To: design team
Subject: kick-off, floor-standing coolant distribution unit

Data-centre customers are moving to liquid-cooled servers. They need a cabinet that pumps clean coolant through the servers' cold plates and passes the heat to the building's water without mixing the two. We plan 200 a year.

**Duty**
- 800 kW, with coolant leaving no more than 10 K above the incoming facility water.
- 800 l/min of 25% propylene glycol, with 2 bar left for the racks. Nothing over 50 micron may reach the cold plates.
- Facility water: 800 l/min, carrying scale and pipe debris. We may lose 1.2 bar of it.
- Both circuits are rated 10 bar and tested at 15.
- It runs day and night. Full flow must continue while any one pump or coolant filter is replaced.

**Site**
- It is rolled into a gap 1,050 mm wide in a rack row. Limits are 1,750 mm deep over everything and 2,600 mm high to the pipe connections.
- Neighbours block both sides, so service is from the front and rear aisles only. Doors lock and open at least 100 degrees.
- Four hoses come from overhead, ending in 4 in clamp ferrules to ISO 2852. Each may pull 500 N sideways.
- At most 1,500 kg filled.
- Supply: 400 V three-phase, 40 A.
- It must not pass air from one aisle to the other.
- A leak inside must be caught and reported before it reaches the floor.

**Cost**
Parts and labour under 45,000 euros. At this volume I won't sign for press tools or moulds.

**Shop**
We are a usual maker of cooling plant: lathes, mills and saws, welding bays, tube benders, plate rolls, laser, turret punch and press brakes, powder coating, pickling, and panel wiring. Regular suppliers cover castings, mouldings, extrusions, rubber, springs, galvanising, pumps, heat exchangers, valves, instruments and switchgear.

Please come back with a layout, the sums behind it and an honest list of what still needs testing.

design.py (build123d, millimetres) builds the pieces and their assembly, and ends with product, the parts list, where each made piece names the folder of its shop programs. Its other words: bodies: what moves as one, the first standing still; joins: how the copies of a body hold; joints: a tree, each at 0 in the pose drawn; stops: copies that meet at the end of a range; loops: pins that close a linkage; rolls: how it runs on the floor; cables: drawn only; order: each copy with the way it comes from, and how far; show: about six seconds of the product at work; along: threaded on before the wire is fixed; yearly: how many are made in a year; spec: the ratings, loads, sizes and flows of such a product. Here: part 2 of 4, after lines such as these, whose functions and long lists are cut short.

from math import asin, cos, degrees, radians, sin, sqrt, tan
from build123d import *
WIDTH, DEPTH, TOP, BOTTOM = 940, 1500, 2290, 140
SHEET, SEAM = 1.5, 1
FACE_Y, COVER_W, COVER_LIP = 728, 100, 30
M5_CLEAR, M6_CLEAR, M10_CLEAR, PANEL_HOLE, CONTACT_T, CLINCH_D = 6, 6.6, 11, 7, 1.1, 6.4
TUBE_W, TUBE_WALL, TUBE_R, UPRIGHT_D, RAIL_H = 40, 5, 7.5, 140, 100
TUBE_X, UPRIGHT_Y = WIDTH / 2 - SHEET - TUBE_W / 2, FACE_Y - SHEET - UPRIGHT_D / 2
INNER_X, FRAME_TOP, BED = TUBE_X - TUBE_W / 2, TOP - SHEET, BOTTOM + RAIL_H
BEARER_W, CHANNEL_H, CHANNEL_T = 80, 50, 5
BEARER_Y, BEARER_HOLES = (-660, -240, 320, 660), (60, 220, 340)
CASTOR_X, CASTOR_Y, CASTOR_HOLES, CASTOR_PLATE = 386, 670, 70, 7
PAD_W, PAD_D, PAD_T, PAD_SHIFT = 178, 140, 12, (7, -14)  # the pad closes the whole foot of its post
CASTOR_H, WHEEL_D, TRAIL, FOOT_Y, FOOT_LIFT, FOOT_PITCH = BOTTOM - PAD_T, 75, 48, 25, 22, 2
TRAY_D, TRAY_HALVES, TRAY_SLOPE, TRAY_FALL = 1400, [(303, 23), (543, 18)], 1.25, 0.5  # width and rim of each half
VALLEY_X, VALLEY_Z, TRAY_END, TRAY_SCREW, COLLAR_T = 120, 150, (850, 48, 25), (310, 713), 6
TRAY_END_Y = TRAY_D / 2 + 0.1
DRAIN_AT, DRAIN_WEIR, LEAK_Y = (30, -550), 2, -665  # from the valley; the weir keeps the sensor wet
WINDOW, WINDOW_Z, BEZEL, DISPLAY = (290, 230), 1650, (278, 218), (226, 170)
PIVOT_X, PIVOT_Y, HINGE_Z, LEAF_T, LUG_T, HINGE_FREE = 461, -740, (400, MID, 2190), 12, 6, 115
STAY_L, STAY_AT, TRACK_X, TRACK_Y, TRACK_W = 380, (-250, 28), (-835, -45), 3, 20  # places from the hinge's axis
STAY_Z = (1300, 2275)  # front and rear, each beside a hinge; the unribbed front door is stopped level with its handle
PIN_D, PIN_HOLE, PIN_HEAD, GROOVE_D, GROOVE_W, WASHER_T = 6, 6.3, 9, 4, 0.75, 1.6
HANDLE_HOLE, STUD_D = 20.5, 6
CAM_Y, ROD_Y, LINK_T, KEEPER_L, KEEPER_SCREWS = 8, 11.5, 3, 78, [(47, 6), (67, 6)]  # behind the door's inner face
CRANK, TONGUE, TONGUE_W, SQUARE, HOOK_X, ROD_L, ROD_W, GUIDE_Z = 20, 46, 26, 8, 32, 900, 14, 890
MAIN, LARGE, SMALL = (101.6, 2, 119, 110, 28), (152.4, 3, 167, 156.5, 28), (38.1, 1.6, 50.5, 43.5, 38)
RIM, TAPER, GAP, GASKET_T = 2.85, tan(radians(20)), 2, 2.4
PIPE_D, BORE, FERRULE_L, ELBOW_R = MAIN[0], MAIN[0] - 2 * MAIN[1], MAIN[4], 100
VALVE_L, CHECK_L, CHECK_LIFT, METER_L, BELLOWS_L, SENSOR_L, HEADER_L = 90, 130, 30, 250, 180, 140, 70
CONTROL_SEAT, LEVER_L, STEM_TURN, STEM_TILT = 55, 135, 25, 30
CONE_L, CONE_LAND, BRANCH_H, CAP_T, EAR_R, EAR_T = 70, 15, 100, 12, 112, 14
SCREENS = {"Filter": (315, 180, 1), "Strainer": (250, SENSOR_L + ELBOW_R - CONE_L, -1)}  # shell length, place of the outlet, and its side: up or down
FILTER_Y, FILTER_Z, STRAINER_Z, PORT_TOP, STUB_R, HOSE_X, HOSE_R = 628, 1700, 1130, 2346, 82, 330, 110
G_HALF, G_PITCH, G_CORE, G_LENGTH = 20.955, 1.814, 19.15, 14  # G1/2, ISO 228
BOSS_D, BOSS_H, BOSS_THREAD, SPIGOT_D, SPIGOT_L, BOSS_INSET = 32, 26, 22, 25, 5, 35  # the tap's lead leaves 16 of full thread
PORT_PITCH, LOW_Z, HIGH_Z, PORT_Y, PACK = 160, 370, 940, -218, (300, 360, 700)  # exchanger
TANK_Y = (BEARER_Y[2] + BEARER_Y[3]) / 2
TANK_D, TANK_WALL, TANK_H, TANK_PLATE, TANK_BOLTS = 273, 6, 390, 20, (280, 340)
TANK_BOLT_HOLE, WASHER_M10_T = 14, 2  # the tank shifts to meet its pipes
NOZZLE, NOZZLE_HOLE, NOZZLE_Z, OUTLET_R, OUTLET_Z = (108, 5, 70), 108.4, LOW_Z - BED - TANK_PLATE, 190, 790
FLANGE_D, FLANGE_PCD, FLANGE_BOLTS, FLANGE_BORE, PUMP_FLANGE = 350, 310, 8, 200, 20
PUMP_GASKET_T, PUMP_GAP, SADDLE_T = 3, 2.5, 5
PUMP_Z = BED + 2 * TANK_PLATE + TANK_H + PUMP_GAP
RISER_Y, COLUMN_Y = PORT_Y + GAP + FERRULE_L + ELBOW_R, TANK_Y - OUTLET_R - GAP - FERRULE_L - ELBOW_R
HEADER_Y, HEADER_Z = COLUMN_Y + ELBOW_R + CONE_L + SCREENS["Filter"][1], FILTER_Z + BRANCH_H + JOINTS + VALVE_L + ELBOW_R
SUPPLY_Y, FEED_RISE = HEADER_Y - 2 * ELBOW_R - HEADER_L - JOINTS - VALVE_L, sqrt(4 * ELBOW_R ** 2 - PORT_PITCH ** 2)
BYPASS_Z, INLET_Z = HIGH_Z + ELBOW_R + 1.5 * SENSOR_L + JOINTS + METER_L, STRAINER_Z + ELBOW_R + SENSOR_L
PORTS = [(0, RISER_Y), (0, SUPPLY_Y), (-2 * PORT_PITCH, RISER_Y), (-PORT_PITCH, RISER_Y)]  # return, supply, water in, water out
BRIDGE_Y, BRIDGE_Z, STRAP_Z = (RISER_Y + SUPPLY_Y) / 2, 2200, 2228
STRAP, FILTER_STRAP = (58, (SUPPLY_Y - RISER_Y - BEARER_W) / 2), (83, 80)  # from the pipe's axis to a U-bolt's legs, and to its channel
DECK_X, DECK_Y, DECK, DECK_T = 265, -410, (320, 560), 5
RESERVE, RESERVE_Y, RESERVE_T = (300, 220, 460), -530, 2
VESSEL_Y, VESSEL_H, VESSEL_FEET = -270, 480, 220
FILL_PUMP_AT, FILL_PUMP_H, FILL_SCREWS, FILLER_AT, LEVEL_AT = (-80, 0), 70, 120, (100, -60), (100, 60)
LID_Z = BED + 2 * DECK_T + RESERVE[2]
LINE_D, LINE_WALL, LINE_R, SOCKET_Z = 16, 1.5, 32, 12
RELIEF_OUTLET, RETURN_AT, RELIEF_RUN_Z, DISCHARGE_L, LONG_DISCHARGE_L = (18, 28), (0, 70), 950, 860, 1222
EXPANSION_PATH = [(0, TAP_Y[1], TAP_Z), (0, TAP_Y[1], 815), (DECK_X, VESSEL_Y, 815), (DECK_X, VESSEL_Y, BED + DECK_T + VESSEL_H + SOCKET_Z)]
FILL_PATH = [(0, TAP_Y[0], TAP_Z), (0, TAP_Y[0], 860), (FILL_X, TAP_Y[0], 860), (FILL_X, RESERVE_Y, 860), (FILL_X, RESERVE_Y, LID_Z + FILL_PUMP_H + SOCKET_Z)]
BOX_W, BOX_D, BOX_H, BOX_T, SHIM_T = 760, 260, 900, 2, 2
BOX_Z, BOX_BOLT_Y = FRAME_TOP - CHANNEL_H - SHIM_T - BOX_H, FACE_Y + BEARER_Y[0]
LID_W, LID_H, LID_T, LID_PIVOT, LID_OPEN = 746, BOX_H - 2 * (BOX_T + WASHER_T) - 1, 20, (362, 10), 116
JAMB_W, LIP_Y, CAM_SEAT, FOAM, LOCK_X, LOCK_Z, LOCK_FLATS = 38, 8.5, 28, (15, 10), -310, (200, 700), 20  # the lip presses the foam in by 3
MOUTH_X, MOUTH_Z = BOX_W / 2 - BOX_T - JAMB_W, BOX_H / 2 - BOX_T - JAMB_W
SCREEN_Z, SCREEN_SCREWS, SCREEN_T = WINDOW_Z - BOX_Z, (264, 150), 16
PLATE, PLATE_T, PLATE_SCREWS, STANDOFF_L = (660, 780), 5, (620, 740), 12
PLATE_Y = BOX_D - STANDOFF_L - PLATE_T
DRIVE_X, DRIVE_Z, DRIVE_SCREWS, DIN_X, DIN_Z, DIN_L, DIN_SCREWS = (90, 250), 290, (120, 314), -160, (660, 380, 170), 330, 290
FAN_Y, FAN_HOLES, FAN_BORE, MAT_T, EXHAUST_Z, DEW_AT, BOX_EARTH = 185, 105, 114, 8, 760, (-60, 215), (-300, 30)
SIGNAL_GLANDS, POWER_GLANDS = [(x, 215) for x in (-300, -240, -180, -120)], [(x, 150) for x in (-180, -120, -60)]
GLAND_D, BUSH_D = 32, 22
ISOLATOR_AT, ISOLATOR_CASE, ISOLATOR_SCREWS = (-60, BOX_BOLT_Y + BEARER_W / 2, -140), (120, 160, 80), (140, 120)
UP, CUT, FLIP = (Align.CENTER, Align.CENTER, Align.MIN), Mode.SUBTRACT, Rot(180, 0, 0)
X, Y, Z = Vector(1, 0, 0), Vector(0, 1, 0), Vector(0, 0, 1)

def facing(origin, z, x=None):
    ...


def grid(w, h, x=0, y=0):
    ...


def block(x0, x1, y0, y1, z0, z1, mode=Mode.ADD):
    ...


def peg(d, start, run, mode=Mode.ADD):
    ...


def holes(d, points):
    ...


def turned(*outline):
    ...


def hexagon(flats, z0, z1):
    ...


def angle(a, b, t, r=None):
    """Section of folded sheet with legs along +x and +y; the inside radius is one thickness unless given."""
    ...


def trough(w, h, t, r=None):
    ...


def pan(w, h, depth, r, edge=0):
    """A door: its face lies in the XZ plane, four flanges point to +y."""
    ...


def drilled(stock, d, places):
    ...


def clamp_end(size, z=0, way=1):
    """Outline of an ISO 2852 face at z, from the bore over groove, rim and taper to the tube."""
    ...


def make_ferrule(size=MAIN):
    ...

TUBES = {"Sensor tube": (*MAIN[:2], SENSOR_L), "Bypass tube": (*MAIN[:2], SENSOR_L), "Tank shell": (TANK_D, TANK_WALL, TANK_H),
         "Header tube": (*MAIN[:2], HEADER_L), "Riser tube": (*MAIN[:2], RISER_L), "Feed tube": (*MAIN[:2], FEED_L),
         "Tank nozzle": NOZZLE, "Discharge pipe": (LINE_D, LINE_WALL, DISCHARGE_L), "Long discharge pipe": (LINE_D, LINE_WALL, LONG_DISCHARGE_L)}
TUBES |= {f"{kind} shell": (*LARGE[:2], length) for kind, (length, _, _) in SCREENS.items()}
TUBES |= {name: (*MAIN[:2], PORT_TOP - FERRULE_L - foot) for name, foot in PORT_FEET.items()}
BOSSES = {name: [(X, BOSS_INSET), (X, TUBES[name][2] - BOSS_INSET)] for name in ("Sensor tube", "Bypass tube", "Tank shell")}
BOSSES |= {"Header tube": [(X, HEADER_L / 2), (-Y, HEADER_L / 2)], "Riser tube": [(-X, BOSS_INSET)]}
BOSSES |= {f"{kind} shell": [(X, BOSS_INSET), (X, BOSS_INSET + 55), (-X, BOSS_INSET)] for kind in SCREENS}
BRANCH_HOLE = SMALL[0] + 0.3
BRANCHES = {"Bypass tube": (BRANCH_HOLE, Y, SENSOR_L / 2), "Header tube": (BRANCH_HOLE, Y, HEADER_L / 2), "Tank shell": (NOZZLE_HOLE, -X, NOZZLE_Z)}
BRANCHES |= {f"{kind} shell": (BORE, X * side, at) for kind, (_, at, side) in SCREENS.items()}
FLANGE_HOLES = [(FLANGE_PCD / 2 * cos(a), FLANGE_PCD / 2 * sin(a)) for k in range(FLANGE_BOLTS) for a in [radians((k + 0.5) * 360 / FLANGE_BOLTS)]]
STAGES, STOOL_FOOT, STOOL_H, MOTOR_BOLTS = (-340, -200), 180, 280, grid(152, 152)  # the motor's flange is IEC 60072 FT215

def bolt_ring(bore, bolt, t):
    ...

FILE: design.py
def make_pump():
    outlet = OUTLET_Z - PUMP_Z
    with BuildPart() as p:
        add(bolt_ring(100, 13.5, PUMP_FLANGE))
        peg(190, (0, 0, STAGES[0] - 3), Z * (STOOL_FOOT - STAGES[0] + 3))
        peg(170, (0, 0, STOOL_FOOT), Z * (STOOL_H - STOOL_FOOT))
        peg(250, (0, 0, STOOL_H), -Z * PUMP_FLANGE)
        for x, y in MOTOR_BOLTS:
            peg(13.5, (x, y, STOOL_H), -Z * PUMP_FLANGE, CUT)
        with BuildSketch(Plane.YZ), Locations((0, STOOL_H - 22)), GridLocations(280, 0, 2, 1):  # lifting eyes
            RectangleRounded(60, 40, 10)
            Circle(10, mode=CUT)
        extrude(amount=6, both=True)
        with Locations(facing((-OUTLET_R, 0, outlet), X)):
            add(make_ferrule())
        peg(PIPE_D, (FERRULE_L - OUTLET_R, 0, outlet), X * 100)
        peg(BORE, (-OUTLET_R, 0, outlet), X * OUTLET_R, CUT)
        peg(184, (0, 0, STAGES[0]), Z * (STAGES[1] - STAGES[0] - 3), CUT)
        peg(184, (0, 0, STAGES[1]), Z * (175 - STAGES[1]), CUT)
        peg(110, (0, 0, STAGES[0] - 3), Z * 200, CUT)
        block(-100, 100, -60, 60, 195, 258, CUT)
        peg(22.1, (0, 0, 170), Z * 110, CUT)
    return p.part

def make_coupling_guard():
    with BuildPart() as p:
        add(make_ring(170, 173, STOOL_H - PUMP_FLANGE - STOOL_FOOT))
        with Locations(*[(0, 0, z) for z in range(20, 70, 12)]):
            Box(200, 70, 4, mode=CUT)
    return p.part


# Impellers, shaft and coupling; the motor's own shaft is left out
def make_pump_rotor():
    with BuildPart() as p:
        peg(22, (0, 0, STAGES[0] + 40), Z * (240 - STAGES[0]))
        peg(60, (0, 0, 195.1), Z * 60)
        for z in STAGES:
            peg(130, (0, 0, z + 40), Z * 4)
            with Locations((0, 0, z + 2)), PolarLocations(45, 5):
                Box(40, 2, 40, rotation=(0, 0, 35), align=UP)
    return p.part


def make_pump_motor():
    with BuildPart() as p:
        add(turned((0, 0), (125, 0), (125, 20), (110, 20), (110, 300), (130, 300), (130, 380), (110, 400), (0, 400)))
        with Locations((0, 0, 30)), PolarLocations(118, 20):
            Box(22, 4, 270, align=UP)
        block(100, 185, -60, 60, 80, 200)
        with Locations((0, 0, 418)):  # lifting eye
            Torus(20, 5, rotation=(0, 90, 0))
        for x, y in MOTOR_BOLTS:
            peg(12, (x, y, 0), Z * 19, CUT)
    return p.part


# Two G1/2 sockets in the exchanger's back cover: the water side's lowest point, and the pumps' suction
EXCHANGER_L, EXCHANGER_TAPS = PACK[1] + 78, [(-PORT_PITCH / 2, LOW_Z - BED - 40), (PORT_PITCH / 2, LOW_Z - BED)]


# Brazed plate pack on its feet; its 150 gaps are drawn as ten
def make_exchanger():
    w, length, h = PACK
    centre, back = (LOW_Z + HIGH_Z) / 2 - BED, -50
    ports = grid(PORT_PITCH, HIGH_Z - LOW_Z, 0, centre)
    with BuildPart() as p:
        with BuildSketch(Plane.XZ.offset(-back)), Locations((0, centre)):
            RectangleRounded(w, h, 40)
        extrude(amount=length)
        for y, toe in ((back, 45), (back - length - 8, -45)):
            with BuildSketch(Plane.XZ.offset(-y - 8)):
                with Locations((0, centre)):
                    RectangleRounded(w + 10, h + 10, 45)
                Rectangle(w + 30, 100, align=(Align.CENTER, Align.MIN))
            extrude(amount=8)
            block(-w / 2 - 15, w / 2 + 15, min(y, y + toe), max(y + 8, y + toe), 0, 8)
        for x, z in ports:
            with Locations(facing((x, 0, z), -Y)):
                add(make_ferrule())
            peg(PIPE_D, (x, -FERRULE_L, z), Y * (back + FERRULE_L))
            peg(BORE, (x, 0, z), Y * (back - length + 5), CUT)
        for x, z in EXCHANGER_TAPS:
            peg(BOSS_D, (x, -EXCHANGER_L, z), Y * 20)
            peg(G_HALF, (x, -EXCHANGER_L, z), Y * 35, CUT)
        for k in range(10):
            with BuildSketch(Plane.XZ.offset(-back + 5 + 35 * k)):
                with Locations((0, centre)):
                    RectangleRounded(w - 16, h - 16, 32)
                holes(BORE + 16, ports[:2] if k % 2 else ports[2:])
            extrude(amount=31, mode=CUT)
        for x in (-1, 1):
            for y in BEARER_Y[:2]:
                peg(M10_CLEAR, (x * sum(BEARER_HOLES[:2]) / 2, y - PORT_Y, 0), Z * 8, CUT)
    return p.part


# Valves and meters; stems point to +x
def inline(size, length, belly, half):
    r, mid = size[0] / 2, length / 2
    return turned(*clamp_end(size), (r, mid - half), (belly, mid - half), (belly, mid + half), (r, mid + half), *clamp_end(size, length, -1))


def valve_body(size, reach, seat):
    bore, mid = size[0] / 2 - size[1], VALVE_L / 2
    with BuildPart() as p:
        add(inline(size, VALVE_L, size[0] / 2 + 18, 18))
        peg(30, (size[0] / 2, 0, mid), X * (reach - size[0] / 2))
        if seat < 2 * bore - 1:
            add(turned((bore, 5), (seat / 2, mid - 10), (seat / 2, mid + 10), (bore, VALVE_L - 5)))
    return p.part


def valve_disc(size, reach, seat):
    r = size[0] / 2 - size[1]
    with BuildPart() as p:
        with BuildSketch(Plane.XZ), Locations((0, VALVE_L / 2)):
            Circle(seat / 2 - 0.2)
        extrude(amount=1.5, both=True)
        peg(10, (-r - 8, 0, VALVE_L / 2), X * (r + 8 + reach))
    return p.part


def stem_bore(size, reach):
    peg(10.1, (-size[0] / 2 + size[1] - 8.1, 0, VALVE_L / 2), X * (size[0] + reach), CUT)


def make_hand_valve():
    with BuildPart() as p:
        add(valve_body(MAIN, 116, BORE))
        peg(64, (116, 0, VALVE_L / 2), X * 4)
        block(120, 130, -20, -10, VALVE_L / 2 - 28, VALVE_L / 2 - 20)
        block(120, 130, 20, 28, VALVE_L / 2 + 10, VALVE_L / 2 + 20)
        stem_bore(MAIN, 130)
    return p.part


def make_valve_lever():
    with BuildPart() as p:
        add(valve_disc(MAIN, 125, BORE))
        with BuildSketch(Plane.YZ.offset(120.1)), Locations((0, (VALVE_L - LEVER_L) / 2)):
            SlotCenterToCenter(LEVER_L, 20, rotation=90)
        extrude(amount=14)
    return p.part


def make_motor_valve(size, case, seat):
    with BuildPart() as p:
        with BuildSketch(Plane.YZ.offset(size[0])), Locations((0, VALVE_L / 2)):
            RectangleRounded(0.8 * case, case, 12)
        extrude(amount=case)
        add(valve_body(size, size[0], seat))
        stem_bore(size, size[0] + case)
    return p.part


def make_motor_disc(size, case, seat):
    with BuildPart() as p:
        add(valve_disc(size, size[0] + case + 4, seat))
        block(size[0] + case + 0.1, size[0] + case + 8, -7, 7, VALVE_L / 2 - 32, VALVE_L / 2 + 32)
    return p.part


def make_check_valve():
    with BuildPart() as p:
        add(inline(MAIN, CHECK_L, 73, 38))
        peg(140, (0, 0, 35), Z * 62, CUT)
        block(-72, 72, -8, 8, 44 + CHECK_LIFT, 97)
        peg(10.1, (0, 0, 40), Z * 60, CUT)
    return p.part


def make_check_disc():
    return turned((0, 35), (52, 35), (52, 39), (8, 39), (8, 44), (5, 44), (5, 97), (0, 97))


def make_flow_meter():
    with BuildPart() as p:
        add(inline(MAIN, METER_L, 72, 70))
        peg(40, (60, 0, METER_L / 2), X * 50)
        block(110, 190, -50, 50, METER_L / 2 - 55, METER_L / 2 + 55)
    return p.part


# Fittings with a G1/2 stud, ISO 1179, standing on z = 0. On those that must be aimed, the hexagon is a lock nut
def fitting(*body):
    with BuildPart() as p:
        peg(G_HALF, (0, 0, 0), -Z * G_LENGTH)
        add(hexagon(27, 0, 10))
        add(turned((0, 10), *body, (0, body[-1][1])))
    return p.part


def make_pressure_transmitter():
    return fitting((11, 10), (11, 55), (6, 55), (6, 68))


def make_probe(length):
    with BuildPart() as p:
        add(fitting((9, 10), (9, 50), (6, 50), (6, 62)))
        peg(6, (0, 0, 0), -Z * length)
    return p.part


def make_air_vent():
    with BuildPart() as p:
        add(fitting((10, 10), (10, 30)))
        peg(36, (-15, 0, 38), X * 45)
        peg(10, (30, 0, 38), X * 8)
    return p.part


def make_top_vent():
    return fitting((18, 10), (18, 55), (5, 55), (5, 63))


def make_drain_cock():
    with BuildPart() as p:
        add(fitting((13, 10), (13, 45), (7, 45), (7, 65)))
        peg(9, (0, 0, 28), X * 22)
        block(22, 26, -20, 20, 22, 34)
    return p.part


def make_relief_valve():
    with BuildPart() as p:
        add(fitting((14, 10), (14, 45), (17, 45), (17, 80)))
        peg(25, (0, 0, RELIEF_OUTLET[1]), -X * 34)
        peg(LINE_D, (-RELIEF_OUTLET[0], 0, RELIEF_OUTLET[1]), -X * 16, CUT)
    return p.part


def make_connector():
    with BuildPart() as p:
        add(fitting((10, 10), (10, 16)))
        add(hexagon(25, 16, 30))
        peg(LINE_D, (0, 0, SOCKET_Z), Z * 20, CUT)
        peg(LINE_D - 2 * LINE_WALL, (0, 0, -G_LENGTH), Z * 30, CUT)
    return p.part


def make_vessel_valve():
    with BuildPart() as p:
        add(make_connector())
        peg(14, (0, -9, SOCKET_Z + 5), -Y * 30)
    return p.part


# Expansion and make-up set
DECK_BOLTS = [(x - DECK_X, y - DECK_Y) for x in BEARER_HOLES[1:] for y in BEARER_Y[:2]]
DECK_TAPS = grid(VESSEL_FEET, VESSEL_FEET, 0, VESSEL_Y - DECK_Y)
LID_TAPS = [(FILL_PUMP_AT[0], s * FILL_SCREWS / 2) for s in (-1, 1)]


def make_deck():
    with BuildPart() as p:
        with BuildSketch():
            RectangleRounded(*DECK, 10)
            holes(M10_CLEAR, DECK_BOLTS)
            holes(5, DECK_TAPS)
        extrude(amount=DECK_T)
    return p.part


def make_reserve_wall():
    with BuildPart() as p:
        with BuildSketch(), Locations((-RESERVE[0] / 2, -RESERVE[1] / 2)):
            add(angle(RESERVE[0], RESERVE[1] - RESERVE_T, RESERVE_T))
        extrude(amount=RESERVE[2])
    return p.part


def make_reserve_lid():
    with BuildPart() as p:
        with BuildSketch():
            RectangleRounded(RESERVE[0] + 10, RESERVE[1] + 10, 8)
            holes(SPIGOT_D, [FILL_PUMP_AT, LEVEL_AT])
            holes(BRANCH_HOLE, [FILLER_AT])
            holes(LINE_D + 0.5, [RETURN_AT])
            holes(5, LID_TAPS)
        extrude(amount=-DECK_T)
    return p.part


def make_filler_cap():
    return turned((0, 0), *clamp_end(SMALL)[1:], (SMALL[0] / 2, 30), (0, 34))


def make_fill_pump():
    with BuildPart() as p:
        block(-25, 25, -FILL_SCREWS / 2 - 10, FILL_SCREWS / 2 + 10, 0, 4)
        peg(80, (0, 0, 0), Z * FILL_PUMP_H)
        peg(56, (0, 0, 36), X * 110)
        peg(14, (0, 0, 0), -Z * (RESERVE[2] - 15))
        peg(G_HALF, (0, 0, FILL_PUMP_H), -Z * (G_LENGTH + 2), CUT)
        with GridLocations(0, FILL_SCREWS, 1, 2):
            Hole(M5_CLEAR / 2)
    return p.part


def make_expansion_vessel():
    with BuildPart() as p:
        for inset, mode in ((0, Mode.ADD), (2, CUT)):
            with BuildSketch(Plane.XZ) as s:
                with Locations((0, 30 + inset)):
                    Rectangle(140 - inset, VESSEL_H - 50 - 2 * inset, align=Align.MIN)
                fillet(s.vertices().group_by(Axis.X)[-1], 80 - inset)
            revolve(axis=Axis.Z, mode=mode)
            if not inset:
                peg(BOSS_D, (0, 0, VESSEL_H), -Z * 21)
                with PolarLocations(0, 4, 45):
                    block(110, 170, -15, 15, 0, 4)
                    block(110, 114, -15, 15, 0, 70)
        peg(G_HALF, (0, 0, VESSEL_H), -Z * 30, CUT)
        for x, y in grid(VESSEL_FEET, VESSEL_FEET):
            peg(M5_CLEAR, (x, y, 0), Z * 4, CUT)
    return p.part

# Control box
def make_box_shell():
    with BuildPart() as p:
        with BuildSketch(), Locations(Pos(0, BOX_D) * Rot(0, 0, 180)):
            add(trough(BOX_W, BOX_D, BOX_T))
        extrude(amount=BOX_H)
        for x, z in grid(*PLATE_SCREWS, 0, BOX_H / 2):
            peg(8.7, (x, BOX_D, z), -Y * BOX_T, CUT)
        peg(STUD_D, (BOX_EARTH[0], BOX_D, BOX_EARTH[1]), -Y * BOX_T, CUT)
    return p.part


def make_box_top():
    with BuildPart() as p:
        with BuildSketch() as s:
            Rectangle(BOX_W - 2 * BOX_T, BOX_D - BOX_T, align=(Align.CENTER, Align.MIN))
            fillet(s.vertices().group_by(Axis.Y)[-1], BOX_T)
            holes(M10_CLEAR, [(k * BEARER_HOLES[2], BOX_BOLT_Y) for k in (-1, 1)])
            holes(PIN_HOLE, [LID_PIVOT])
        extrude(amount=BOX_T)
    return p.part


def make_box_floor():
    with BuildPart() as p:
        add(make_box_top())
        for d, points in ((GLAND_D + 0.5, SIGNAL_GLANDS + POWER_GLANDS), (BUSH_D + 0.5, [DEW_AT]), (FAN_BORE, [(x, FAN_Y) for x in DRIVE_X]),
                          (M5_CLEAR, [at for x in DRIVE_X for at in grid(FAN_HOLES, FAN_HOLES, x, FAN_Y)])):
            with Locations(*points):
                Hole(d / 2)
    return p.part

def make_box_door():
    with BuildPart() as p:
        add(pan(LID_W, LID_H, LID_T, SHEET))
        with BuildSketch(Plane.XZ):
            with Locations(*[(LOCK_X, z - BOX_H / 2) for z in LOCK_Z]):
                Circle(BUSH_D / 2 + 0.25)
                with GridLocations(LOCK_FLATS + 4.2, 0, 2, 1):
                    Rectangle(4, BUSH_D, mode=CUT)
            with Locations((0, SCREEN_Z - BOX_H / 2)):
                Rectangle(BEZEL[0] - 30, BEZEL[1] - 20)
                with GridLocations(*SCREEN_SCREWS, 2, 2):
                    Circle(M5_CLEAR / 2)
            with Locations(*[(x, EXHAUST_Z - BOX_H / 2) for x in DRIVE_X]):
                Circle(FAN_BORE / 2)
                with GridLocations(FAN_HOLES, FAN_HOLES, 2, 2):
                    Circle(CLINCH_D / 2)
            with Locations((-LOCK_X, 0)):
                Circle(STUD_D / 2)
        extrude(amount=-SHEET, mode=CUT)
        peg(PIN_HOLE, (*LID_PIVOT, -LID_H / 2), Z * LID_H, CUT)
    return p.part


def lip(half):
    """A length of the frame in the box's mouth: a gutter along x, and along y the lip that the door's seal meets."""
    with BuildPart() as p:
        with BuildSketch():
            add(angle(JAMB_W, CAM_SEAT - LIP_Y, BOX_T))
        extrude(amount=half, both=True)
    return p.part


def make_box_jamb():
    with BuildPart() as p:
        add(lip(MOUTH_Z))
        block(2 * BOX_T, JAMB_W, 0, BOX_T, -MOUTH_Z - JAMB_W, MOUTH_Z + JAMB_W)
    return p.part


def make_box_sill():
    return lip(MOUTH_X + 2 * BOX_T)


def make_box_seal():
    w, h = 2 * MOUTH_X + BOX_T, 2 * MOUTH_Z + BOX_T
    with BuildPart() as p:
        with BuildSketch(Plane.XZ):
            Rectangle(w + FOAM[0], h + FOAM[0])
            Rectangle(w - FOAM[0], h - FOAM[0], mode=CUT)
        extrude(amount=-FOAM[1])
    return p.part


def make_box_cam():
    """The ramps on its tongue draw the door onto its seal."""
    with BuildPart() as p:
        with BuildSketch(Plane.XZ):
            SlotCenterPoint((-4, 0), (0, 0), 22)
            Rectangle(SQUARE + 0.2, SQUARE + 0.2, mode=CUT)
        extrude(amount=-LINK_T)
        with BuildSketch(Plane.YZ.offset(-12)):
            Polygon((0, -3), (4, -11), (6, -11), (6, 11), (4, 11), (0, 3), align=None)
        extrude(amount=-33)
    return p.part


PLATE_TAPS = [hole for x in DRIVE_X for hole in grid(*DRIVE_SCREWS, x, DRIVE_Z)] + [(DIN_X + s * DIN_SCREWS / 2, z) for z in DIN_Z for s in (-1, 1)]


def make_mounting_plate():
    with BuildPart() as p:
        with BuildSketch(Plane.XZ):
            with Locations((0, BOX_H / 2)):
                RectangleRounded(*PLATE, 5)
            holes(7, grid(*PLATE_SCREWS, 0, BOX_H / 2))
            holes(5, PLATE_TAPS)
        extrude(amount=-PLATE_T)
    return p.part


def make_lock_barrel():
    with BuildPart() as p:
        add(turned((6.1, 0.1 - CAM_SEAT), (BUSH_D / 2, 0.1 - CAM_SEAT), (BUSH_D / 2, 0), (14, 0), (13, 4), (6.1, 4)))
        with Locations((0, 0, -CAM_SEAT)), GridLocations(LOCK_FLATS + 4, 0, 2, 1):
            Box(4, BUSH_D, CAM_SEAT, align=UP, mode=CUT)
    return p.part


def make_lock_plug():
    seat = -CAM_SEAT
    with BuildPart() as p:
        add(turned((0, seat), (6, seat), (6, 4.1), (9, 4.1), (9, 8), (0, 8)))
        block(-SQUARE / 2, SQUARE / 2, -SQUARE / 2, SQUARE / 2, seat - LINK_T + 0.2, seat)
        block(-1, 1, -9, 9, 6, 8, CUT)
        peg(5, (0, 0, seat - LINK_T), Z * 13, CUT)
    return p.part


def make_touchscreen():
    with BuildPart() as p:
        Box(*BEZEL, SCREEN_T, align=UP)
        chamfer(p.edges().group_by(Axis.Z)[-1], 1.5)
        with Locations((0, 0, -40)):
            Box(BEZEL[0] - 32, BEZEL[1] - 22, 40, align=UP)
        with Locations((0, 0, SCREEN_T - 2)):
            Box(DISPLAY[0] + 2.4, DISPLAY[1] + 2.4, 2, align=UP, mode=CUT)
        for x, y in grid(*SCREEN_SCREWS):
            peg(5, (x, y, 0), Z * 12, CUT)
    return p.part


def make_display():
    with BuildPart() as p, Locations((0, 0, SCREEN_T - 2)):
        Box(*DISPLAY, 1.5, align=UP)
    return p.part


def make_drive():
    with BuildPart() as p:
        Box(150, 332, 3, align=UP)
        Box(150, 290, 180, align=UP)
        block(-35, 35, 10, 120, 180, 186)
        with GridLocations(*DRIVE_SCREWS, 2, 2):
            Hole(M5_CLEAR / 2)
    return p.part


def make_din_rail():
    """Top-hat rail 35 x 7.5, EN 60715."""
    with BuildPart() as p:
        block(-DIN_L / 2, DIN_L / 2, -13.5, 13.5, 0, 7.5)
        block(-DIN_L / 2, DIN_L / 2, -17.5, 17.5, 6.5, 7.5)
        block(-DIN_L / 2, DIN_L / 2, -12.5, 12.5, 1, 7.5, CUT)
        with GridLocations(DIN_SCREWS, 0, 2, 1):
            Hole(M5_CLEAR / 2)
    return p.part


MODULES = {"Mains terminals": (60, 60, 50), "Signal terminals": (300, 80, 60),
           "Drive breaker": (54, 86, 75), "Supply breaker": (54, 86, 75), "Power supply": (64, 124, 120), "Controller": (260, 100, 80),
           "Output breaker": (36, 90, 98)}


def make_module(name):
    w, h, d = MODULES[name]
    with BuildPart() as p:
        block(-w / 2, w / 2, -h / 2, h / 2, 2, d - 18)
        block(-w / 2, w / 2, -22, 22, d - 18, d)
        block(-w / 2, w / 2, -17.5, 17.5, 6.5, 7.5, CUT)
        block(-w / 2, w / 2, -15, 15, 2, 7, CUT)
    return p.part


def make_fan():
    with BuildPart() as p:
        with BuildSketch():
            RectangleRounded(120, 120, 6)
            Circle(57, mode=CUT)
            holes(5, grid(FAN_HOLES, FAN_HOLES))
        extrude(amount=38)
        peg(46, (0, 0, 2), Z * 34)
        with Locations((0, 0, 19)), PolarLocations(40, 7):
            Box(38, 30, 1.5, rotation=(50, 0, 0))
    return p.part


# A louvred frame; its mat is left out
def make_fan_filter():
    with BuildPart() as p:
        with BuildSketch():
            RectangleRounded(125, 125, 6)
            holes(M5_CLEAR, grid(FAN_HOLES, FAN_HOLES))
            with GridLocations(0, 7, 1, 13):
                Rectangle(FAN_BORE, 5, mode=CUT)
        extrude(amount=MAT_T)
    return p.part


def bushed(d, *body):
    """A panel part standing on z = 0, with its threaded bush below."""
    return turned((0, -12), (d / 2, -12), (d / 2, 0), *body, (0, body[-1][1]))


def make_isolator_plate():
    with BuildPart() as p:
        with BuildSketch(), Locations((0, 27)):
            RectangleRounded(ISOLATOR_SCREWS[0] + 20, ISOLATOR_CASE[1] + 54, 5)
        extrude(amount=-PLATE_T)
        for x, y in grid(*ISOLATOR_SCREWS):
            peg(5, (x, y, 0), -Z * PLATE_T, CUT)
    return p.part


def make_isolator(case=ISOLATOR_CASE, screws=ISOLATOR_SCREWS):
    """A closed case on four feet, with two glands below and a collar that takes a padlock."""
    w, h, d = case
    with BuildPart() as p:
        with BuildSketch():
            RectangleRounded(w, h, 8)
        extrude(amount=d)
        with BuildSketch():
            RectangleRounded(*(v + 16 for v in screws), 5)
            holes(M5_CLEAR, grid(*screws))
        extrude(amount=3)
        for s in (-1, 1):
            peg(34, (s * w / 4, -h / 2, d / 2), -Y * 25)
        peg(76, (0, 0, d), Z * 12)
        peg(68, (0, 0, d), Z * 12, CUT)
        peg(8, (30, 0, d + 6), X * 10, CUT)
        peg(12.1, (0, 0, d), -Z * 20, CUT)
        peg(20.2, (0, 0, d - 19.9), -Z * 10.2, CUT)
    return p.part


def make_isolator_knob():
    d = ISOLATOR_CASE[2]
    with BuildPart() as p:
        add(turned((0, d - 30), (10, d - 30), (10, d - 20), (6, d - 20), (6, d + 0.1), (25, d + 0.1), (25, d + 12), (0, d + 12)))
        block(-8, 8, -32, 32, d + 12, d + 30)
    return p.part


def make_dew_sensor():
    return bushed(BUSH_D, (15, 0), (15, 20), (8, 20), (8, 70))


def make_gland():
    with BuildPart() as p:
        add(bushed(GLAND_D, (17, 0), (17, 24), (13, 30)))
        add(hexagon(36, 0, 6))
        Hole(9)
    return p.part


def make_leak_sensor():
    return turned((0, 0), (25, 0), (25, 12), (20, 18), (0, 18))


# Fasteners. Bolts in tapped holes are set with thread-locking compound, which is not drawn
def make_button_screw(d, length, head, high):
    with BuildPart() as p:
        peg(head, (0, 0, 0), Z * high)
        fillet(p.edges().sort_by(Axis.Z)[-1], high - 0.5)
        peg(d, (0, 0, 0), -Z * length)
        add(hexagon(0.6 * d, 1, high), mode=CUT)
    return p.part


def make_bolt(d, length, flats, high):
    with BuildPart() as p:
        add(hexagon(flats, 0, high))
        peg(d, (0, 0, 0), -Z * length)
    return p.part


def make_nut(d, flats, high):
    return drilled(hexagon(flats, 0, high), d, [((0, 0, 0), Z * high)])


def make_weld_nut():
    with BuildPart() as p:
        Box(17, 17, 8, align=UP)
        Hole(5)
    return p.part


def make_ring(bore, d, high):
    return turned((bore / 2, 0), (d / 2, 0), (d / 2, high), (bore / 2, high))


def make_clinch_nut():
    return turned((2.5, -0.9), (CLINCH_D / 2, -0.9), (CLINCH_D / 2, 0), (4.35, 0), (4.35, 2), (2.5, 2))


def make_clip():
    with BuildPart() as p:
        add(make_ring(GROOVE_D, 9, 0.7))
        block(0, 5, -1.7, 1.7, 0, 0.7, CUT)
    return p.part


# Where each copy stands, what holds it, and the order of assembly
places, joins, joints, stops, loops, order = {}, [], [], [], [], []
fittings, stubs, lids, earths = [], [], [], []
bodies = {"frame": []}
END = {name: Pos(0, 0, size[2]) for name, size in TUBES.items()} | {
    "Ferrule": Pos(0, 0, FERRULE_L), "Large ferrule": Pos(0, 0, LARGE[4]), "Filter cone": Pos(0, 0, CONE_L), "Tee": Pos(0, 0, ELBOW_R),
    "Elbow": Pos(ELBOW_R, 0, ELBOW_R) * Rot(0, 90, 0), "Hand valve": Pos(0, 0, VALVE_L), "Control valve": Pos(0, 0, VALVE_L),
    "Check valve": Pos(0, 0, CHECK_L), "Bellows": Pos(0, 0, BELLOWS_L), "Flow meter": Pos(0, 0, METER_L)}
SIDES = (Rot(0, 0, 0), Rot(0, 0, 180))


def point(place, *at):
    return (place * Pos(*at or (0, 0, 0))).position


def way(place, local=Z):
    return point(place, *local) - point(place)


def put(piece, place, body=None):
    places.setdefault(piece, []).append(place)
    name = f"{piece}-{len(places[piece])}"
    if body:
        bodies.setdefault(body, []).append(name)
    return name


def step(steps, names, *path, **more):
    steps.append({"put": [names] if isinstance(names, str) else names, **more} | ({"path": list(path)} if path else {}))


def fit(steps, piece, place, *path, body=None, **held):
    """Puts one copy in along its path; held names the copies that it is joined to, by kind."""
    name = put(piece, place, body)
    step(steps, name, *path)
    joins.extend([name, other, kind] for kind, others in held.items() for other in ([others] if isinstance(others, str) else others))
    return name


def fasten(steps, piece, spots, body=None, travel=20, out=()):
    step(steps, [put(piece, spot, body) for spot in spots], way(spots[0]) * travel, *out)


def bite(steps, spots, body=None, travel=20, out=()):
    """M5 screws on toothed contact washers, which lock them and cut through paint to earth the piece."""
    fasten(steps, "Contact washer", spots, body, travel, out)
    fasten(steps, "Screw M5", [spot * Pos(0, 0, CONTACT_T) for spot in spots], body, travel, out)


def bolt_down(piece, spots, grip, *out):
    for row in sorted({round(point(spot).Y) for spot in spots}):
        fasten(order, piece, [spot for spot in spots if round(point(spot).Y) == row], travel=50, out=out)
    fasten(order, "Nut M10", [spot * Pos(0, 0, -grip) * FLIP for spot in spots], travel=50)


def pin(steps, piece, place, grip, body=None, out=()):
    fasten(steps, piece, [place], body, max(20, grip + 5), out)
    fit(steps, "Clip", place * Pos(0, 0, -grip - GROOVE_W + 0.02), way(place, -X) * 12, body=body)


def clinch(steps, spots, sheet, body=None):
    for spot in spots:
        fit(steps, "Clinch nut", spot, way(spot) * 10, body=body, press=sheet)


def group(name):
    order.append({"group": name, "steps": []})
    return order[-1]["steps"]


def joint(name, kind, on, place, axis, **more):
    joints.append({"name": name, "type": kind, "on": on, "moves": name, "at": point(place), "axis": way(place, axis), **more})


# Frame, MIG welded in a jig that pins each member by its tapped holes
steps = group("frame")
uprights, rails, bearers = {}, {}, {}
for k, side in enumerate(SIDES):
    rails[k, 0] = fit(steps, "Low rail", side * Pos(TUBE_X, 0, BOTTOM + RAIL_H / 2), way(side, X) * 100)
    if k:
        for y in (*BEARER_Y[1:3], TANK_Y):  # the last carries a pump set while it slides in or out
            bearers[y] = fit(steps, "Bearer", Pos(0, y, BED) * FLIP, Z * 200, weld=[rails[0, 0], rails[1, 0]])
for k, side in enumerate(SIDES):
    for s, piece in ((1, "Hinge post"), (-1, "Latch post")):
        uprights[k, s] = fit(steps, piece, side * Pos(s * TUBE_X, -UPRIGHT_Y, BOTTOM), way(side, -Y) * 200, weld=rails[k if s > 0 else 1 - k, 0])
        pad = side * Pos(s * (CASTOR_X - PAD_SHIFT[0]), -CASTOR_Y - PAD_SHIFT[1], BOTTOM - PAD_T / 2) * Rot(0, 90 - 90 * s, 0)
        fit(steps, "Castor pad", pad, -Z * 50, weld=uprights[k, s])
    for n, level in enumerate([Pos(0, 0, BED) * FLIP, Pos(0, 0, FRAME_TOP - CHANNEL_H), Pos(0, 0, BOX_Z) * FLIP][:3 - k]):
        bearers[k, n] = fit(steps, "Bearer", side * Pos(0, BEARER_Y[0], 0) * level, way(side, -Y) * 200, weld=[uprights[k, 1], uprights[k, -1]])
for k, side in enumerate(SIDES):
    rails[k, 1] = fit(steps, "Top rail", side * Pos(TUBE_X, 0, FRAME_TOP - RAIL_H / 2), Z * 200, weld=[uprights[k, 1], uprights[1 - k, -1]])
    for z in HINGE_Z:
        fit(steps, "Hinge leaf", side * Pos(PIVOT_X, PIVOT_Y, z), way(side, -Y) * 100, weld=uprights[k, 1])
    fit(steps, "Stay lug", side * Pos(PIVOT_X, PIVOT_Y, STAY_Z[k]) * Pos(*STAY_AT), way(side, -Y) * 100, weld=bearers[k, 2 - k])
for y, bearer in zip(BEARER_Y[2:], (bearers[BEARER_Y[2]], bearers[1, 0])):  # the tanks' nuts are captive, as the tray shuts them in
    for x in (s * x for x in BEARER_HOLES[::2] for s in (-1, 1)):
        fit(steps, "Weld nut", Pos(x, y, BED - CHANNEL_T) * FLIP, -Z * 60, weld=bearer)
fit(steps, "Filter bearer", Pos(0, FILTER_Y, FILTER_Z + FILTER_STRAP[1]), Y * 200, weld=[uprights[1, 1], uprights[1, -1]])
switch = Pos(0, -FACE_Y, BOX_Z) * facing(ISOLATOR_AT, -Y, X)
fit(steps, "Isolator plate", switch, Y * 100, weld=bearers[0, 2])
fit(steps, "Pipe bridge", Pos(0, BRIDGE_Y, BRIDGE_Z), Z * 200, weld=[rails[0, 1], rails[1, 1]])
step(order, "@frame")

for n, (x, y) in enumerate(grid(2 * CASTOR_X, 2 * CASTOR_Y), 1):
    top, axle = Pos(x, y, CASTOR_H), Pos(x, y - TRAIL, WHEEL_D / 2)
    jack = top * Pos(0, FOOT_Y, 0)
    step(order, [put("Castor plate", top), put("Castor fork", top, f"swivel {n}"), put("Castor foot", jack, f"foot {n}"), put("Castor wheel", axle, f"wheel {n}")], -Z * 200)
    for s in (-1, 1):
        fasten(order, "Bolt M8", [top * Pos(s * CASTOR_HOLES / 2, k * CASTOR_HOLES / 2, -CASTOR_PLATE) * FLIP for k in (-1, 1)], travel=18, out=[X * s * 60, -Z * 150])
    joint(f"swivel {n}", "hinge", "frame", top, Z)
    joint(f"wheel {n}", "hinge", f"swivel {n}", axle, X)
    joint(f"foot {n}", "screw", f"swivel {n}", jack * Pos(0, 0, -60), -Z, pitch=FOOT_PITCH, range=[0, 360 * FOOT_LIFT // FOOT_PITCH])


# Pipework. A tip is the open end of a run: its place and the copy that forms it
def weld_up(steps, tip, *parts):
    """TIG-welds parts end to end. A number turns the rest about the axis, a minus reverses a part, a tuple names a tube's fittings."""
    place, last = tip
    for part in parts:
        if isinstance(part, (int, float)):
            place = place * Rot(0, 0, part)
            continue
        part, *screwed_in = part if isinstance(part, tuple) else [part]
        piece = part.lstrip("-")
        last = fit(steps, piece, place if piece == part else place * END[piece] * FLIP, way(place) * 60, weld=last or [])
        for (side, z), fitted in zip(BOSSES.get(piece, []), screwed_in):
            boss = place * facing(side * TUBES[piece][0] / 2 + Z * z, side, Z if way(place).Z > -0.5 else -Z)
            fit(steps, "Boss", boss, way(boss) * 40, weld=last)
            fittings.append((fitted, boss * Pos(0, 0, BOSS_H)))
        if piece in ("Bypass tube", "Header tube"):
            stub = place * facing((0, STUB_R, BRANCHES[piece][2]), Y, X)
            stubs.append((stub, fit(steps, "Small ferrule", stub * FLIP, way(stub) * 50, weld=last)))
        place = place * END[piece]
    return place, last


def following(piece):
    return f"{piece}-{len(places.get(piece, [])) + 1}"


def couple(steps, tips, what, mates, *path, size=""):
    """Lays a gasket on each tip, brings in what follows, and closes a V-band round each joint."""
    gasket, clamp = (f"{size} {piece}".strip().capitalize() for piece in ("gasket", "clamp"))
    for place, _ in tips:
        fit(steps, gasket, place * Pos(0, 0, GAP / 2), way(place) * 12)
    if what:
        step(steps, what, *path)
    for (place, last), mate in zip(tips, mates):
        close(steps, clamp, place, last, mate)


def close(steps, clamp, place, *ends):
    name = put(clamp, place * Pos(0, 0, GAP / 2))
    step(steps, name, in_place="opened")
    joins.extend([name, end, "clamp"] for end in ends)


def spool(tip, out, name, *parts):
    first = following("Ferrule")
    end = weld_up(group(name), (tip[0] * Pos(0, 0, GAP), None), "Ferrule", *parts, "-Ferrule")
    couple(order, [tip], "@" + name, [first], way(tip[0]) * 3, *out)
    return end


def aimed(tip, x):
    """The same open end, turned so that the next stem, boss or bend points along x."""
    return facing(point(tip[0]), way(tip[0]), x), tip[1]


def unit(tip, out, piece, name=None, reverse=False):
    start = tip[0] * Pos(0, 0, GAP)
    place = start * END[piece] * FLIP if reverse else start
    names = [put(piece, place)]
    if piece == "Check valve":
        names.append(put("Check disc", place, name))
        joint(name, "slide", "frame", place * Pos(0, 0, 35), Z, range=[0, CHECK_LIFT], holds_by="load")
    elif name:
        names.append(put("Valve lever" if piece == "Hand valve" else "Control disc", place, name))
        joint(name, "hinge", "frame", place * Pos(0, 0, VALVE_L / 2), X, range=[0, 90], holds_by=names)
    couple(order, [tip], names, names[:1], way(start) * 3, *out)
    return start * END[piece], names[0]

def housing(kind, name, mouth, inlet, fitted, outlet=()):
    """A filter or strainer with its inlet pipe. It lies level, the outlet on its side and the lid toward a door. Gives both ends."""
    steps, first, (_, at, side) = group(name), following("Ferrule"), SCREENS[kind]
    place, cone = weld_up(steps, (mouth, None), "Ferrule", *inlet, "Elbow", 90 + 90 * side, "Filter cone")
    end, shell = weld_up(steps, (place, cone), (f"{kind} shell", *fitted))
    lids.append((kind, place, cone, weld_up(steps, (end, shell), "-Large ferrule")))
    seat = place * facing((0, 0, at), X * side, Y)
    branch = fit(steps, "Branch outlet", seat, way(seat) * 60, weld=shell)
    return (mouth * FLIP, first), weld_up(steps, (seat * Pos(0, 0, BRANCH_H), branch), *outlet, "-Ferrule")


def manifold(name, place, tube, rolls):
    """One inlet and two outlets, whose elbows are rolled by these angles."""
    steps, first = group(name), following("Ferrule")
    fork, tee = weld_up(steps, (place, None), "Ferrule", tube, 90, "Tee")
    ends = [weld_up(steps, (fork * side * Pos(ELBOW_R, 0, 0) * Rot(0, 90, 0), tee), roll, "Elbow", "-Ferrule") for side, roll in zip(SIDES, rolls)]
    return first, sorted(ends, key=lambda end: point(end[0]).X)


def strap(place, pad, bolt, leg, seat, path, nuts):
    """A lined U-bolt draws a pipe against a pad on the channel that lies along x."""
    fit(order, pad, place * Pos(seat, 0, 0), way(place) * 60)
    fit(order, bolt, place, way(place, -X) * (seat + 100), path)
    fasten(order, "Nut M10", [place * facing((seat + CHANNEL_T, s * leg, 0), X) for s in (-1, 1)], out=nuts)


exchanger = fit(order, "Exchanger", Pos(-PORT_PITCH / 2, PORT_Y, BED), Z * 10, Y * 120, -X * 1000)
for piece, (x, z) in zip(("Drain cock", "Pressure transmitter"), EXCHANGER_TAPS):
    fittings.append((piece, places["Exchanger"][0] * facing((x, -EXCHANGER_L, z), -Y, Z)))

bolt_down("Bolt M10 long", [Pos(x, y, BED + 8) for x in (BEARER_HOLES[0], -BEARER_HOLES[1]) for y in BEARER_Y[:2]], 8 + CHANNEL_T)

# Coolant from the exchanger to the tanks and pumps
tip = facing((0, PORT_Y, LOW_Z), Y, Z), exchanger
first, branches = manifold("suction", tip[0] * Pos(0, 0, GAP), ("Sensor tube", "Connector", "Connector"), (180, 180))
couple(order, [tip], "@suction", [first], Y * 1200)
outlets = []
for n, (place, last) in enumerate(branches, 1):
    inward = X if point(place).X < 0 else -X
    tip = unit(aimed((place, last), inward + Z * tan(radians(STEM_TILT))), [Y * 700], "Hand valve", f"suction valve {n}", reverse=True)
    centre = Pos(point(place).X, TANK_Y, BED)
    steps = group(f"tank {n}")
    base = fit(steps, "Tank base", centre)
    top, shell = weld_up(steps, (centre * Pos(0, 0, TANK_PLATE) * Rot(0, 0, 90), base), ("Tank shell", "Drain cock", "Air vent"))
    fit(steps, "Tank flange", top, Z * 50, weld=shell)
    mouth = weld_up(steps, (tip[0] * Pos(0, 0, GAP + FERRULE_L + NOZZLE[2]) * FLIP, shell), "Tank nozzle", "-Ferrule")[1]
    seat, steps = top * Pos(0, 0, TANK_PLATE + PUMP_GAP), group(f"pump set {n}")
    step(steps, f"@tank {n}")
    fit(steps, "Pump gasket", top * Pos(0, 0, TANK_PLATE + (PUMP_GAP - PUMP_GASKET_T) / 2), Z * 20)
    pump, flanged = [put("Pump", seat), put("Pump rotor", seat, f"pump {n}"), put("Coupling guard", seat * Pos(0, 0, STOOL_FOOT))], seat * Pos(0, 0, STOOL_H)
    step(steps, pump, Z * 400)
    joint(f"pump {n}", "hinge", "frame", seat, Z)
    for x, y in FLANGE_HOLES:
        fasten(steps, "Bolt M12", [seat * Pos(x, y, PUMP_FLANGE)], travel=36)
    fit(steps, "Pump motor", flanged, Z * 20)
    for x, y in MOTOR_BOLTS:
        fasten(steps, "Bolt M12", [flanged * Pos(x, y, -PUMP_FLANGE) * FLIP], travel=40)
    feet = [centre * Pos(x, y, TANK_PLATE) for x, y in grid(*TANK_BOLTS)]
    fasten(steps, "Washer M10", feet)
    couple(order, [tip], f"@pump set {n}", [mouth], Y * 700)
    for row in (feet[::2], feet[1::2]):
        fasten(order, "Bolt M10 long", [foot * Pos(0, 0, WASHER_M10_T) for foot in row], travel=50)
    out = [inward * -600]
    tip = spool((seat * facing((-OUTLET_R, 0, OUTLET_Z - PUMP_Z), -X, Z), pump[0]), out, f"discharge {n}", "Elbow")
    # The bellows' tie rods stand fore and aft, clear of the pipe from the branch's relief valve
    tip = aimed(unit(aimed(unit(tip, out, "Check valve", f"check valve {n}"), Y), out, "Bellows"), inward)
    run = ("Sensor tube", "Drain cock", "Pressure transmitter"), ("Riser tube", "Thermal relief valve"), 90 * round(inward.X)
    inlet, outlet = housing("Filter", f"filter {n}", tip[0] * Pos(0, 0, GAP), run, ("Top vent", "Pressure transmitter", "Drain cock"))
    couple(order, [tip], f"@filter {n}", [inlet[1]], Z * 3, inward * -130, -Z * 10, -Y * 170, *out)
    strap(facing((point(place).X, FILTER_Y, FILTER_Z), Y, Z), "Filter pad", "Large U-bolt", *FILTER_STRAP, Y * 200, [Z * 40, Y * 200])
    outlets.append(unit(aimed(outlet, Y), [-Y * 150, Z * 600], "Hand valve", f"filter valve {n}", reverse=True))
header = facing((0, HEADER_Y - ELBOW_R - HEADER_L - FERRULE_L, HEADER_Z), Y, Z)
first, branches = manifold("header", header, ("Header tube", "Top vent", "Thermometer"), (90, -90))
couple(order, outlets, "@header", [last for _, last in branches], Z * 400)
tip = unit((facing(point(header), -Y, -Z), first), [-Y * 150, Z * 600], "Hand valve", "supply valve")
port_ends = [spool(aimed(tip, Z), [Z * 400], "supply port", "Elbow", "Supply tube")[1]]

# Expansion vessel and make-up tank, on one deck
steps = group("reserve")
deck, lid = Pos(DECK_X, DECK_Y, BED), Pos(DECK_X, RESERVE_Y, LID_Z)
walls = [fit(steps, "Deck", deck)]
for side in SIDES:
    walls.append(fit(steps, "Reserve wall", Pos(DECK_X, RESERVE_Y, BED + DECK_T) * side, Z * 500, weld=list(walls)))
cover = fit(steps, "Reserve lid", lid, Z * 50, weld=walls[1:])
fit(steps, "Boss", lid * Pos(*LEVEL_AT), Z * 40, weld=cover)
neck = lid * Pos(*FILLER_AT, SMALL[4] - DECK_T - 2)
filler = fit(steps, "Small ferrule", neck * FLIP, Z * 40, weld=cover)
couple(steps, [(neck, filler)], put("Filler cap", neck * Pos(0, 0, GAP)), ["Filler cap-1"], Z * 40, size="small")
fit(steps, "Level switch", lid * Pos(*LEVEL_AT, BOSS_H), Z * 450)
fit(steps, "Fill pump", lid * Pos(*FILL_PUMP_AT), Z * 500)
fasten(steps, "Screw M5", [lid * Pos(x, y, 4) for x, y in LID_TAPS])
step(order, "@reserve", Z * 10, Y * 120, X * 600)
bolt_down("Bolt M10", [deck * Pos(x, y, DECK_T) for x, y in DECK_BOLTS], DECK_T + CHANNEL_T)
fit(order, "Expansion vessel", Pos(DECK_X, VESSEL_Y, BED + DECK_T), Z * 20, X * 500)
fasten(order, "Screw M5", [deck * Pos(x, y, DECK_T + 4) for x, y in DECK_TAPS])
for piece, path, far in (("Expansion pipe", EXPANSION_PATH, "Vessel valve"), ("Fill pipe", FILL_PATH, "Connector")):
    ends = [fit(order, kind, Pos(*end) * Pos(0, 0, -SOCKET_Z), Z * 30) for kind, end in (("Connector", path[0]), (far, path[-1]))]
    fit(order, piece, Pos(), Z * 450, X * 600, crimp=ends)  # cutting rings, drawn tight by the connectors' nuts

# The three risers at the exchanger; their valves' levers face the rear door
left, right, rearward = [-X * 800], [X * 800], Y + X * tan(radians(STEM_TURN))
tip = spool((facing((0, PORT_Y, HIGH_Z), Y, Z), exchanger), right, "coolant inlet", "Elbow", 90, ("Sensor tube", "Relief valve", "Pressure transmitter"))
tip = spool(unit(aimed(tip, -Y), right, "Flow meter"), right, "coolant riser", ("Bypass tube", "Thermometer", "Air vent"))
risers = [(unit(aimed(tip, rearward), right, "Hand valve", "return valve"), "return port", "Port tube")]

place = stubs[0][0] * Pos(0, 0, GAP)  # the actuator stands above its valve, clear of drips and of the supply valve's lever
bypass = [put("Bypass valve", place), put("Bypass disc", place * Pos(0, 0, VALVE_L / 2) * Rot(90, 0, 0) * Pos(0, 0, -VALVE_L / 2), "bypass")]
couple(order, stubs[:1], bypass, bypass[:1], X * 600, size="small")
joint("bypass", "hinge", "frame", place * Pos(0, 0, VALVE_L / 2), -X, range=[0, 90], holds_by=bypass)
hose = put("Bypass hose", Pos())
couple(order, [(place * Pos(0, 0, VALVE_L), bypass[0]), stubs[1]], hose, [hose] * 2, X * 600, size="small")

tip = spool((facing((-PORT_PITCH, PORT_Y, HIGH_Z), Y, Z), exchanger), left, "water outlet", "Elbow", 225, ("Sensor tube", "Thermal relief valve", "Thermometer"))
tip = spool(unit(aimed(tip, -Y), left, "Flow meter"), left, "water riser", ("Sensor tube", "Pressure transmitter", "Air vent"))
risers.append((unit(aimed(tip, rearward), left, "Hand valve", "outlet valve"), "outlet port", "Port tube"))

# The water comes down through the strainer and the control valve, both at the front door, and turns back into the exchanger
lean = degrees(asin(FEED_RISE / (2 * ELBOW_R)))
tip = facing((-PORT_PITCH, PORT_Y, LOW_Z), Y, -X * PORT_PITCH + Z * FEED_RISE), exchanger
tip = spool(tip, left, "water feed", "Elbow", "Elbow", 90 + lean, ("Sensor tube", "Thermometer", "Pressure transmitter"), "Elbow")
tip = unit(aimed(tip, -Y), [Z * 40, Y * 150, *left], "Control valve", "control valve")
inlet, outlet = housing("Strainer", "strainer", facing((*PORTS[2], INLET_Z + FERRULE_L), -Z, -Y), [("Sensor tube", "Air vent", "Pressure transmitter")],
                        ("Top vent", "Pressure transmitter", "Drain cock"), ["Feed tube"])
couple(order, [tip], "@strainer", [outlet[1]], Z * 3, *left)
risers.append((unit(aimed(inlet, rearward), left, "Hand valve", "inlet valve"), "inlet port", "Inlet tube"))
port_ends += [spool(tip, [-Y * 8, Z * 900], name, tube)[1] for tip, name, tube in risers]
for x, y in PORTS:
    strap(facing((x, y, STRAP_Z), Z, Y * (BRIDGE_Y - y)), "Saddle pad", "U-bolt", *STRAP, Z * 200, [Z * 200])

# The loop's relief valve blows back into the make-up tank, the thermal ones of water and branches down into the tray
relief_pipe = fit(order, "Relief pipe", Pos(), Z * 130, X * 600)
for piece, place in fittings:
    if piece == "Relief valve":
        step(order, put(piece, place), way(place) * 100, aside={relief_pipe: -Z * 20})
        joins.append([relief_pipe, "Relief valve-1", "crimp"])
    elif piece != "Connector":
        column, relief = round(point(place).Y) == COLUMN_Y, piece == "Thermal relief valve"
        behind = [Y * 100, way(place) * -800] if column and not relief else []
        name = fit(order, piece, place, way(place) * (70 if piece == "Thermometer" else G_LENGTH + 2), *behind)
        if relief:
            pipe, out, off = ("Long discharge pipe", way(place), 80) if column else ("Discharge pipe", -X, 60)
            fit(order, pipe, place * facing((-RELIEF_OUTLET[0], 0, RELIEF_OUTLET[1]), -X), -Z * 20, out * off, Z * 100, out * 400, crimp=name)

steps = group("tray")
floor = Pos(VALLEY_X, 0, VALLEY_Z) * Rot(TRAY_FALL, 0, 0) * Rot(0, -TRAY_SLOPE, 0)
tray = fit(steps, "Drip tray", floor)
for side in SIDES:
    fit(steps, "Tray end", side * Pos(0, TRAY_END_Y, BOTTOM), way(side, Y) * 30, weld=tray)
collar = fit(steps, "Drain collar", floor * Pos(*DRAIN_AT) * FLIP, way(floor) * -30, weld=tray)
fit(steps, "Drain tube", floor * Pos(*DRAIN_AT), way(floor) * -30, weld=collar)
fit(steps, "Leak sensor", floor * Pos(DRAIN_AT[0], LEAK_Y, SHEET), Z * 50, glue=tray)
step(order, "@tray", -Y * 1600)
bite(order, [Pos(x, y, BOTTOM + SHEET) for x, y in grid(2 * TRAY_SCREW[0], 2 * TRAY_SCREW[1])])

# Control box
BOX = Pos(0, -FACE_Y, BOX_Z)


def on_plate(x, z, off=0):
    return BOX * facing((x, PLATE_Y - off, z), -Y, X)


def through(steps, piece, nut, place, t):
    fit(steps, piece, place, way(place) * 60, Y * 100, X * 900)
    fasten(steps, nut, [place * Pos(0, 0, -t) * FLIP], travel=60, out=[-Y * 400])


def earth_stud(steps, place, t, sheet, body=None):
    fit(steps, "Stud", place, way(place, -Z) * 20, body=body, press=sheet)
    fasten(steps, "Nut M6", [place * Pos(0, 0, t)], body)
    earths.append((body or "frame", point(place, 0, 0, 12), way(place)))


steps = group("panel")
fit(steps, "Mounting plate", BOX * Pos(0, PLATE_Y, 0))
slots = []
for z, row in zip(DIN_Z, (["Mains terminals", "Drive breaker", "Drive breaker", "Supply breaker", "Power supply"], ["Controller", "Output breaker"], ["Signal terminals"])):
    rail = fit(steps, "DIN rail", on_plate(DIN_X, z), -Y * 30)
    fasten(steps, "Screw M5", [on_plate(DIN_X + s * DIN_SCREWS / 2, z, 1) for s in (-1, 1)])
    x = DIN_X - DIN_L / 2 + 10
    for piece in row:
        w, h, _ = MODULES[piece]
        fit(steps, piece, on_plate(x + w / 2, z), X * 700, snap=rail)
        slots.append([point(on_plate(x + w / 2, z + s * h / 2, 20)) for s in (1, -1)])
        x += w + 4
for x in DRIVE_X:
    fit(steps, "Drive", on_plate(x, DRIVE_Z), -Y * 50)
    fasten(steps, "Screw M5", [on_plate(a, b, 3) for a, b in grid(*DRIVE_SCREWS, x, DRIVE_Z)])

steps = group("box")
shell = fit(steps, "Box shell", BOX)
ends = [fit(steps, "Box floor", BOX, -Z * 50, weld=shell), fit(steps, "Box top", BOX * Pos(0, 0, BOX_H - BOX_T), Z * 50, weld=shell)]
mouth = BOX * Pos(0, CAM_SEAT, BOX_H / 2)
jambs = [fit(steps, "Box jamb", mouth * facing(X * s * MOUTH_X, -Z * s, X * s), -Y * 100, weld=shell) for s in (-1, 1)]
for s, end in zip((-1, 1), ends):
    fit(steps, "Box sill", mouth * facing(Z * s * MOUTH_Z, X * s, Z * s), -Y * 100, weld=[end, *jambs])
for x, z in grid(*PLATE_SCREWS, 0, BOX_H / 2):
    fit(steps, "Standoff", BOX * facing((x, BOX_D, z), -Y), Y * 20, press=shell)
earth_stud(steps, BOX * facing((BOX_EARTH[0], BOX_D, BOX_EARTH[1]), -Y), BOX_T, shell)
step(steps, "@panel", -Y * 300)
fasten(steps, "Screw M6", [on_plate(x, z) for x, z in grid(*PLATE_SCREWS, 0, BOX_H / 2)])
step(order, "@box", -Y * 500)
for x in DRIVE_X:  # either fan is enough; they draw through mats in the floor, and the air leaves through mats in the door
    fit(order, "Fan", BOX * Pos(x, FAN_Y, BOX_T), -Y * 20, Z * 45, -Y * 300)
    fit(order, "Fan filter", BOX * Pos(x, FAN_Y, 0) * FLIP, -Z * 80, -Y * 400)
    fasten(order, "Screw M5 long", [BOX * Pos(a, b, -MAT_T) * FLIP for a, b in grid(FAN_HOLES, FAN_HOLES, x, FAN_Y)], travel=100)
for piece, nut, spots in (("Signal gland", "Gland nut", SIGNAL_GLANDS), ("Gland", "Gland nut", POWER_GLANDS), ("Dew sensor", "Panel nut", [DEW_AT])):
    for x, y in spots:
        through(order, piece, nut, BOX * Pos(x, y, 0) * FLIP, BOX_T)
step(order, [put("Shim", BOX * Pos(s * BEARER_HOLES[2], BOX_BOLT_Y, BOX_H)) for s in (-1, 1)], -Y * 100)
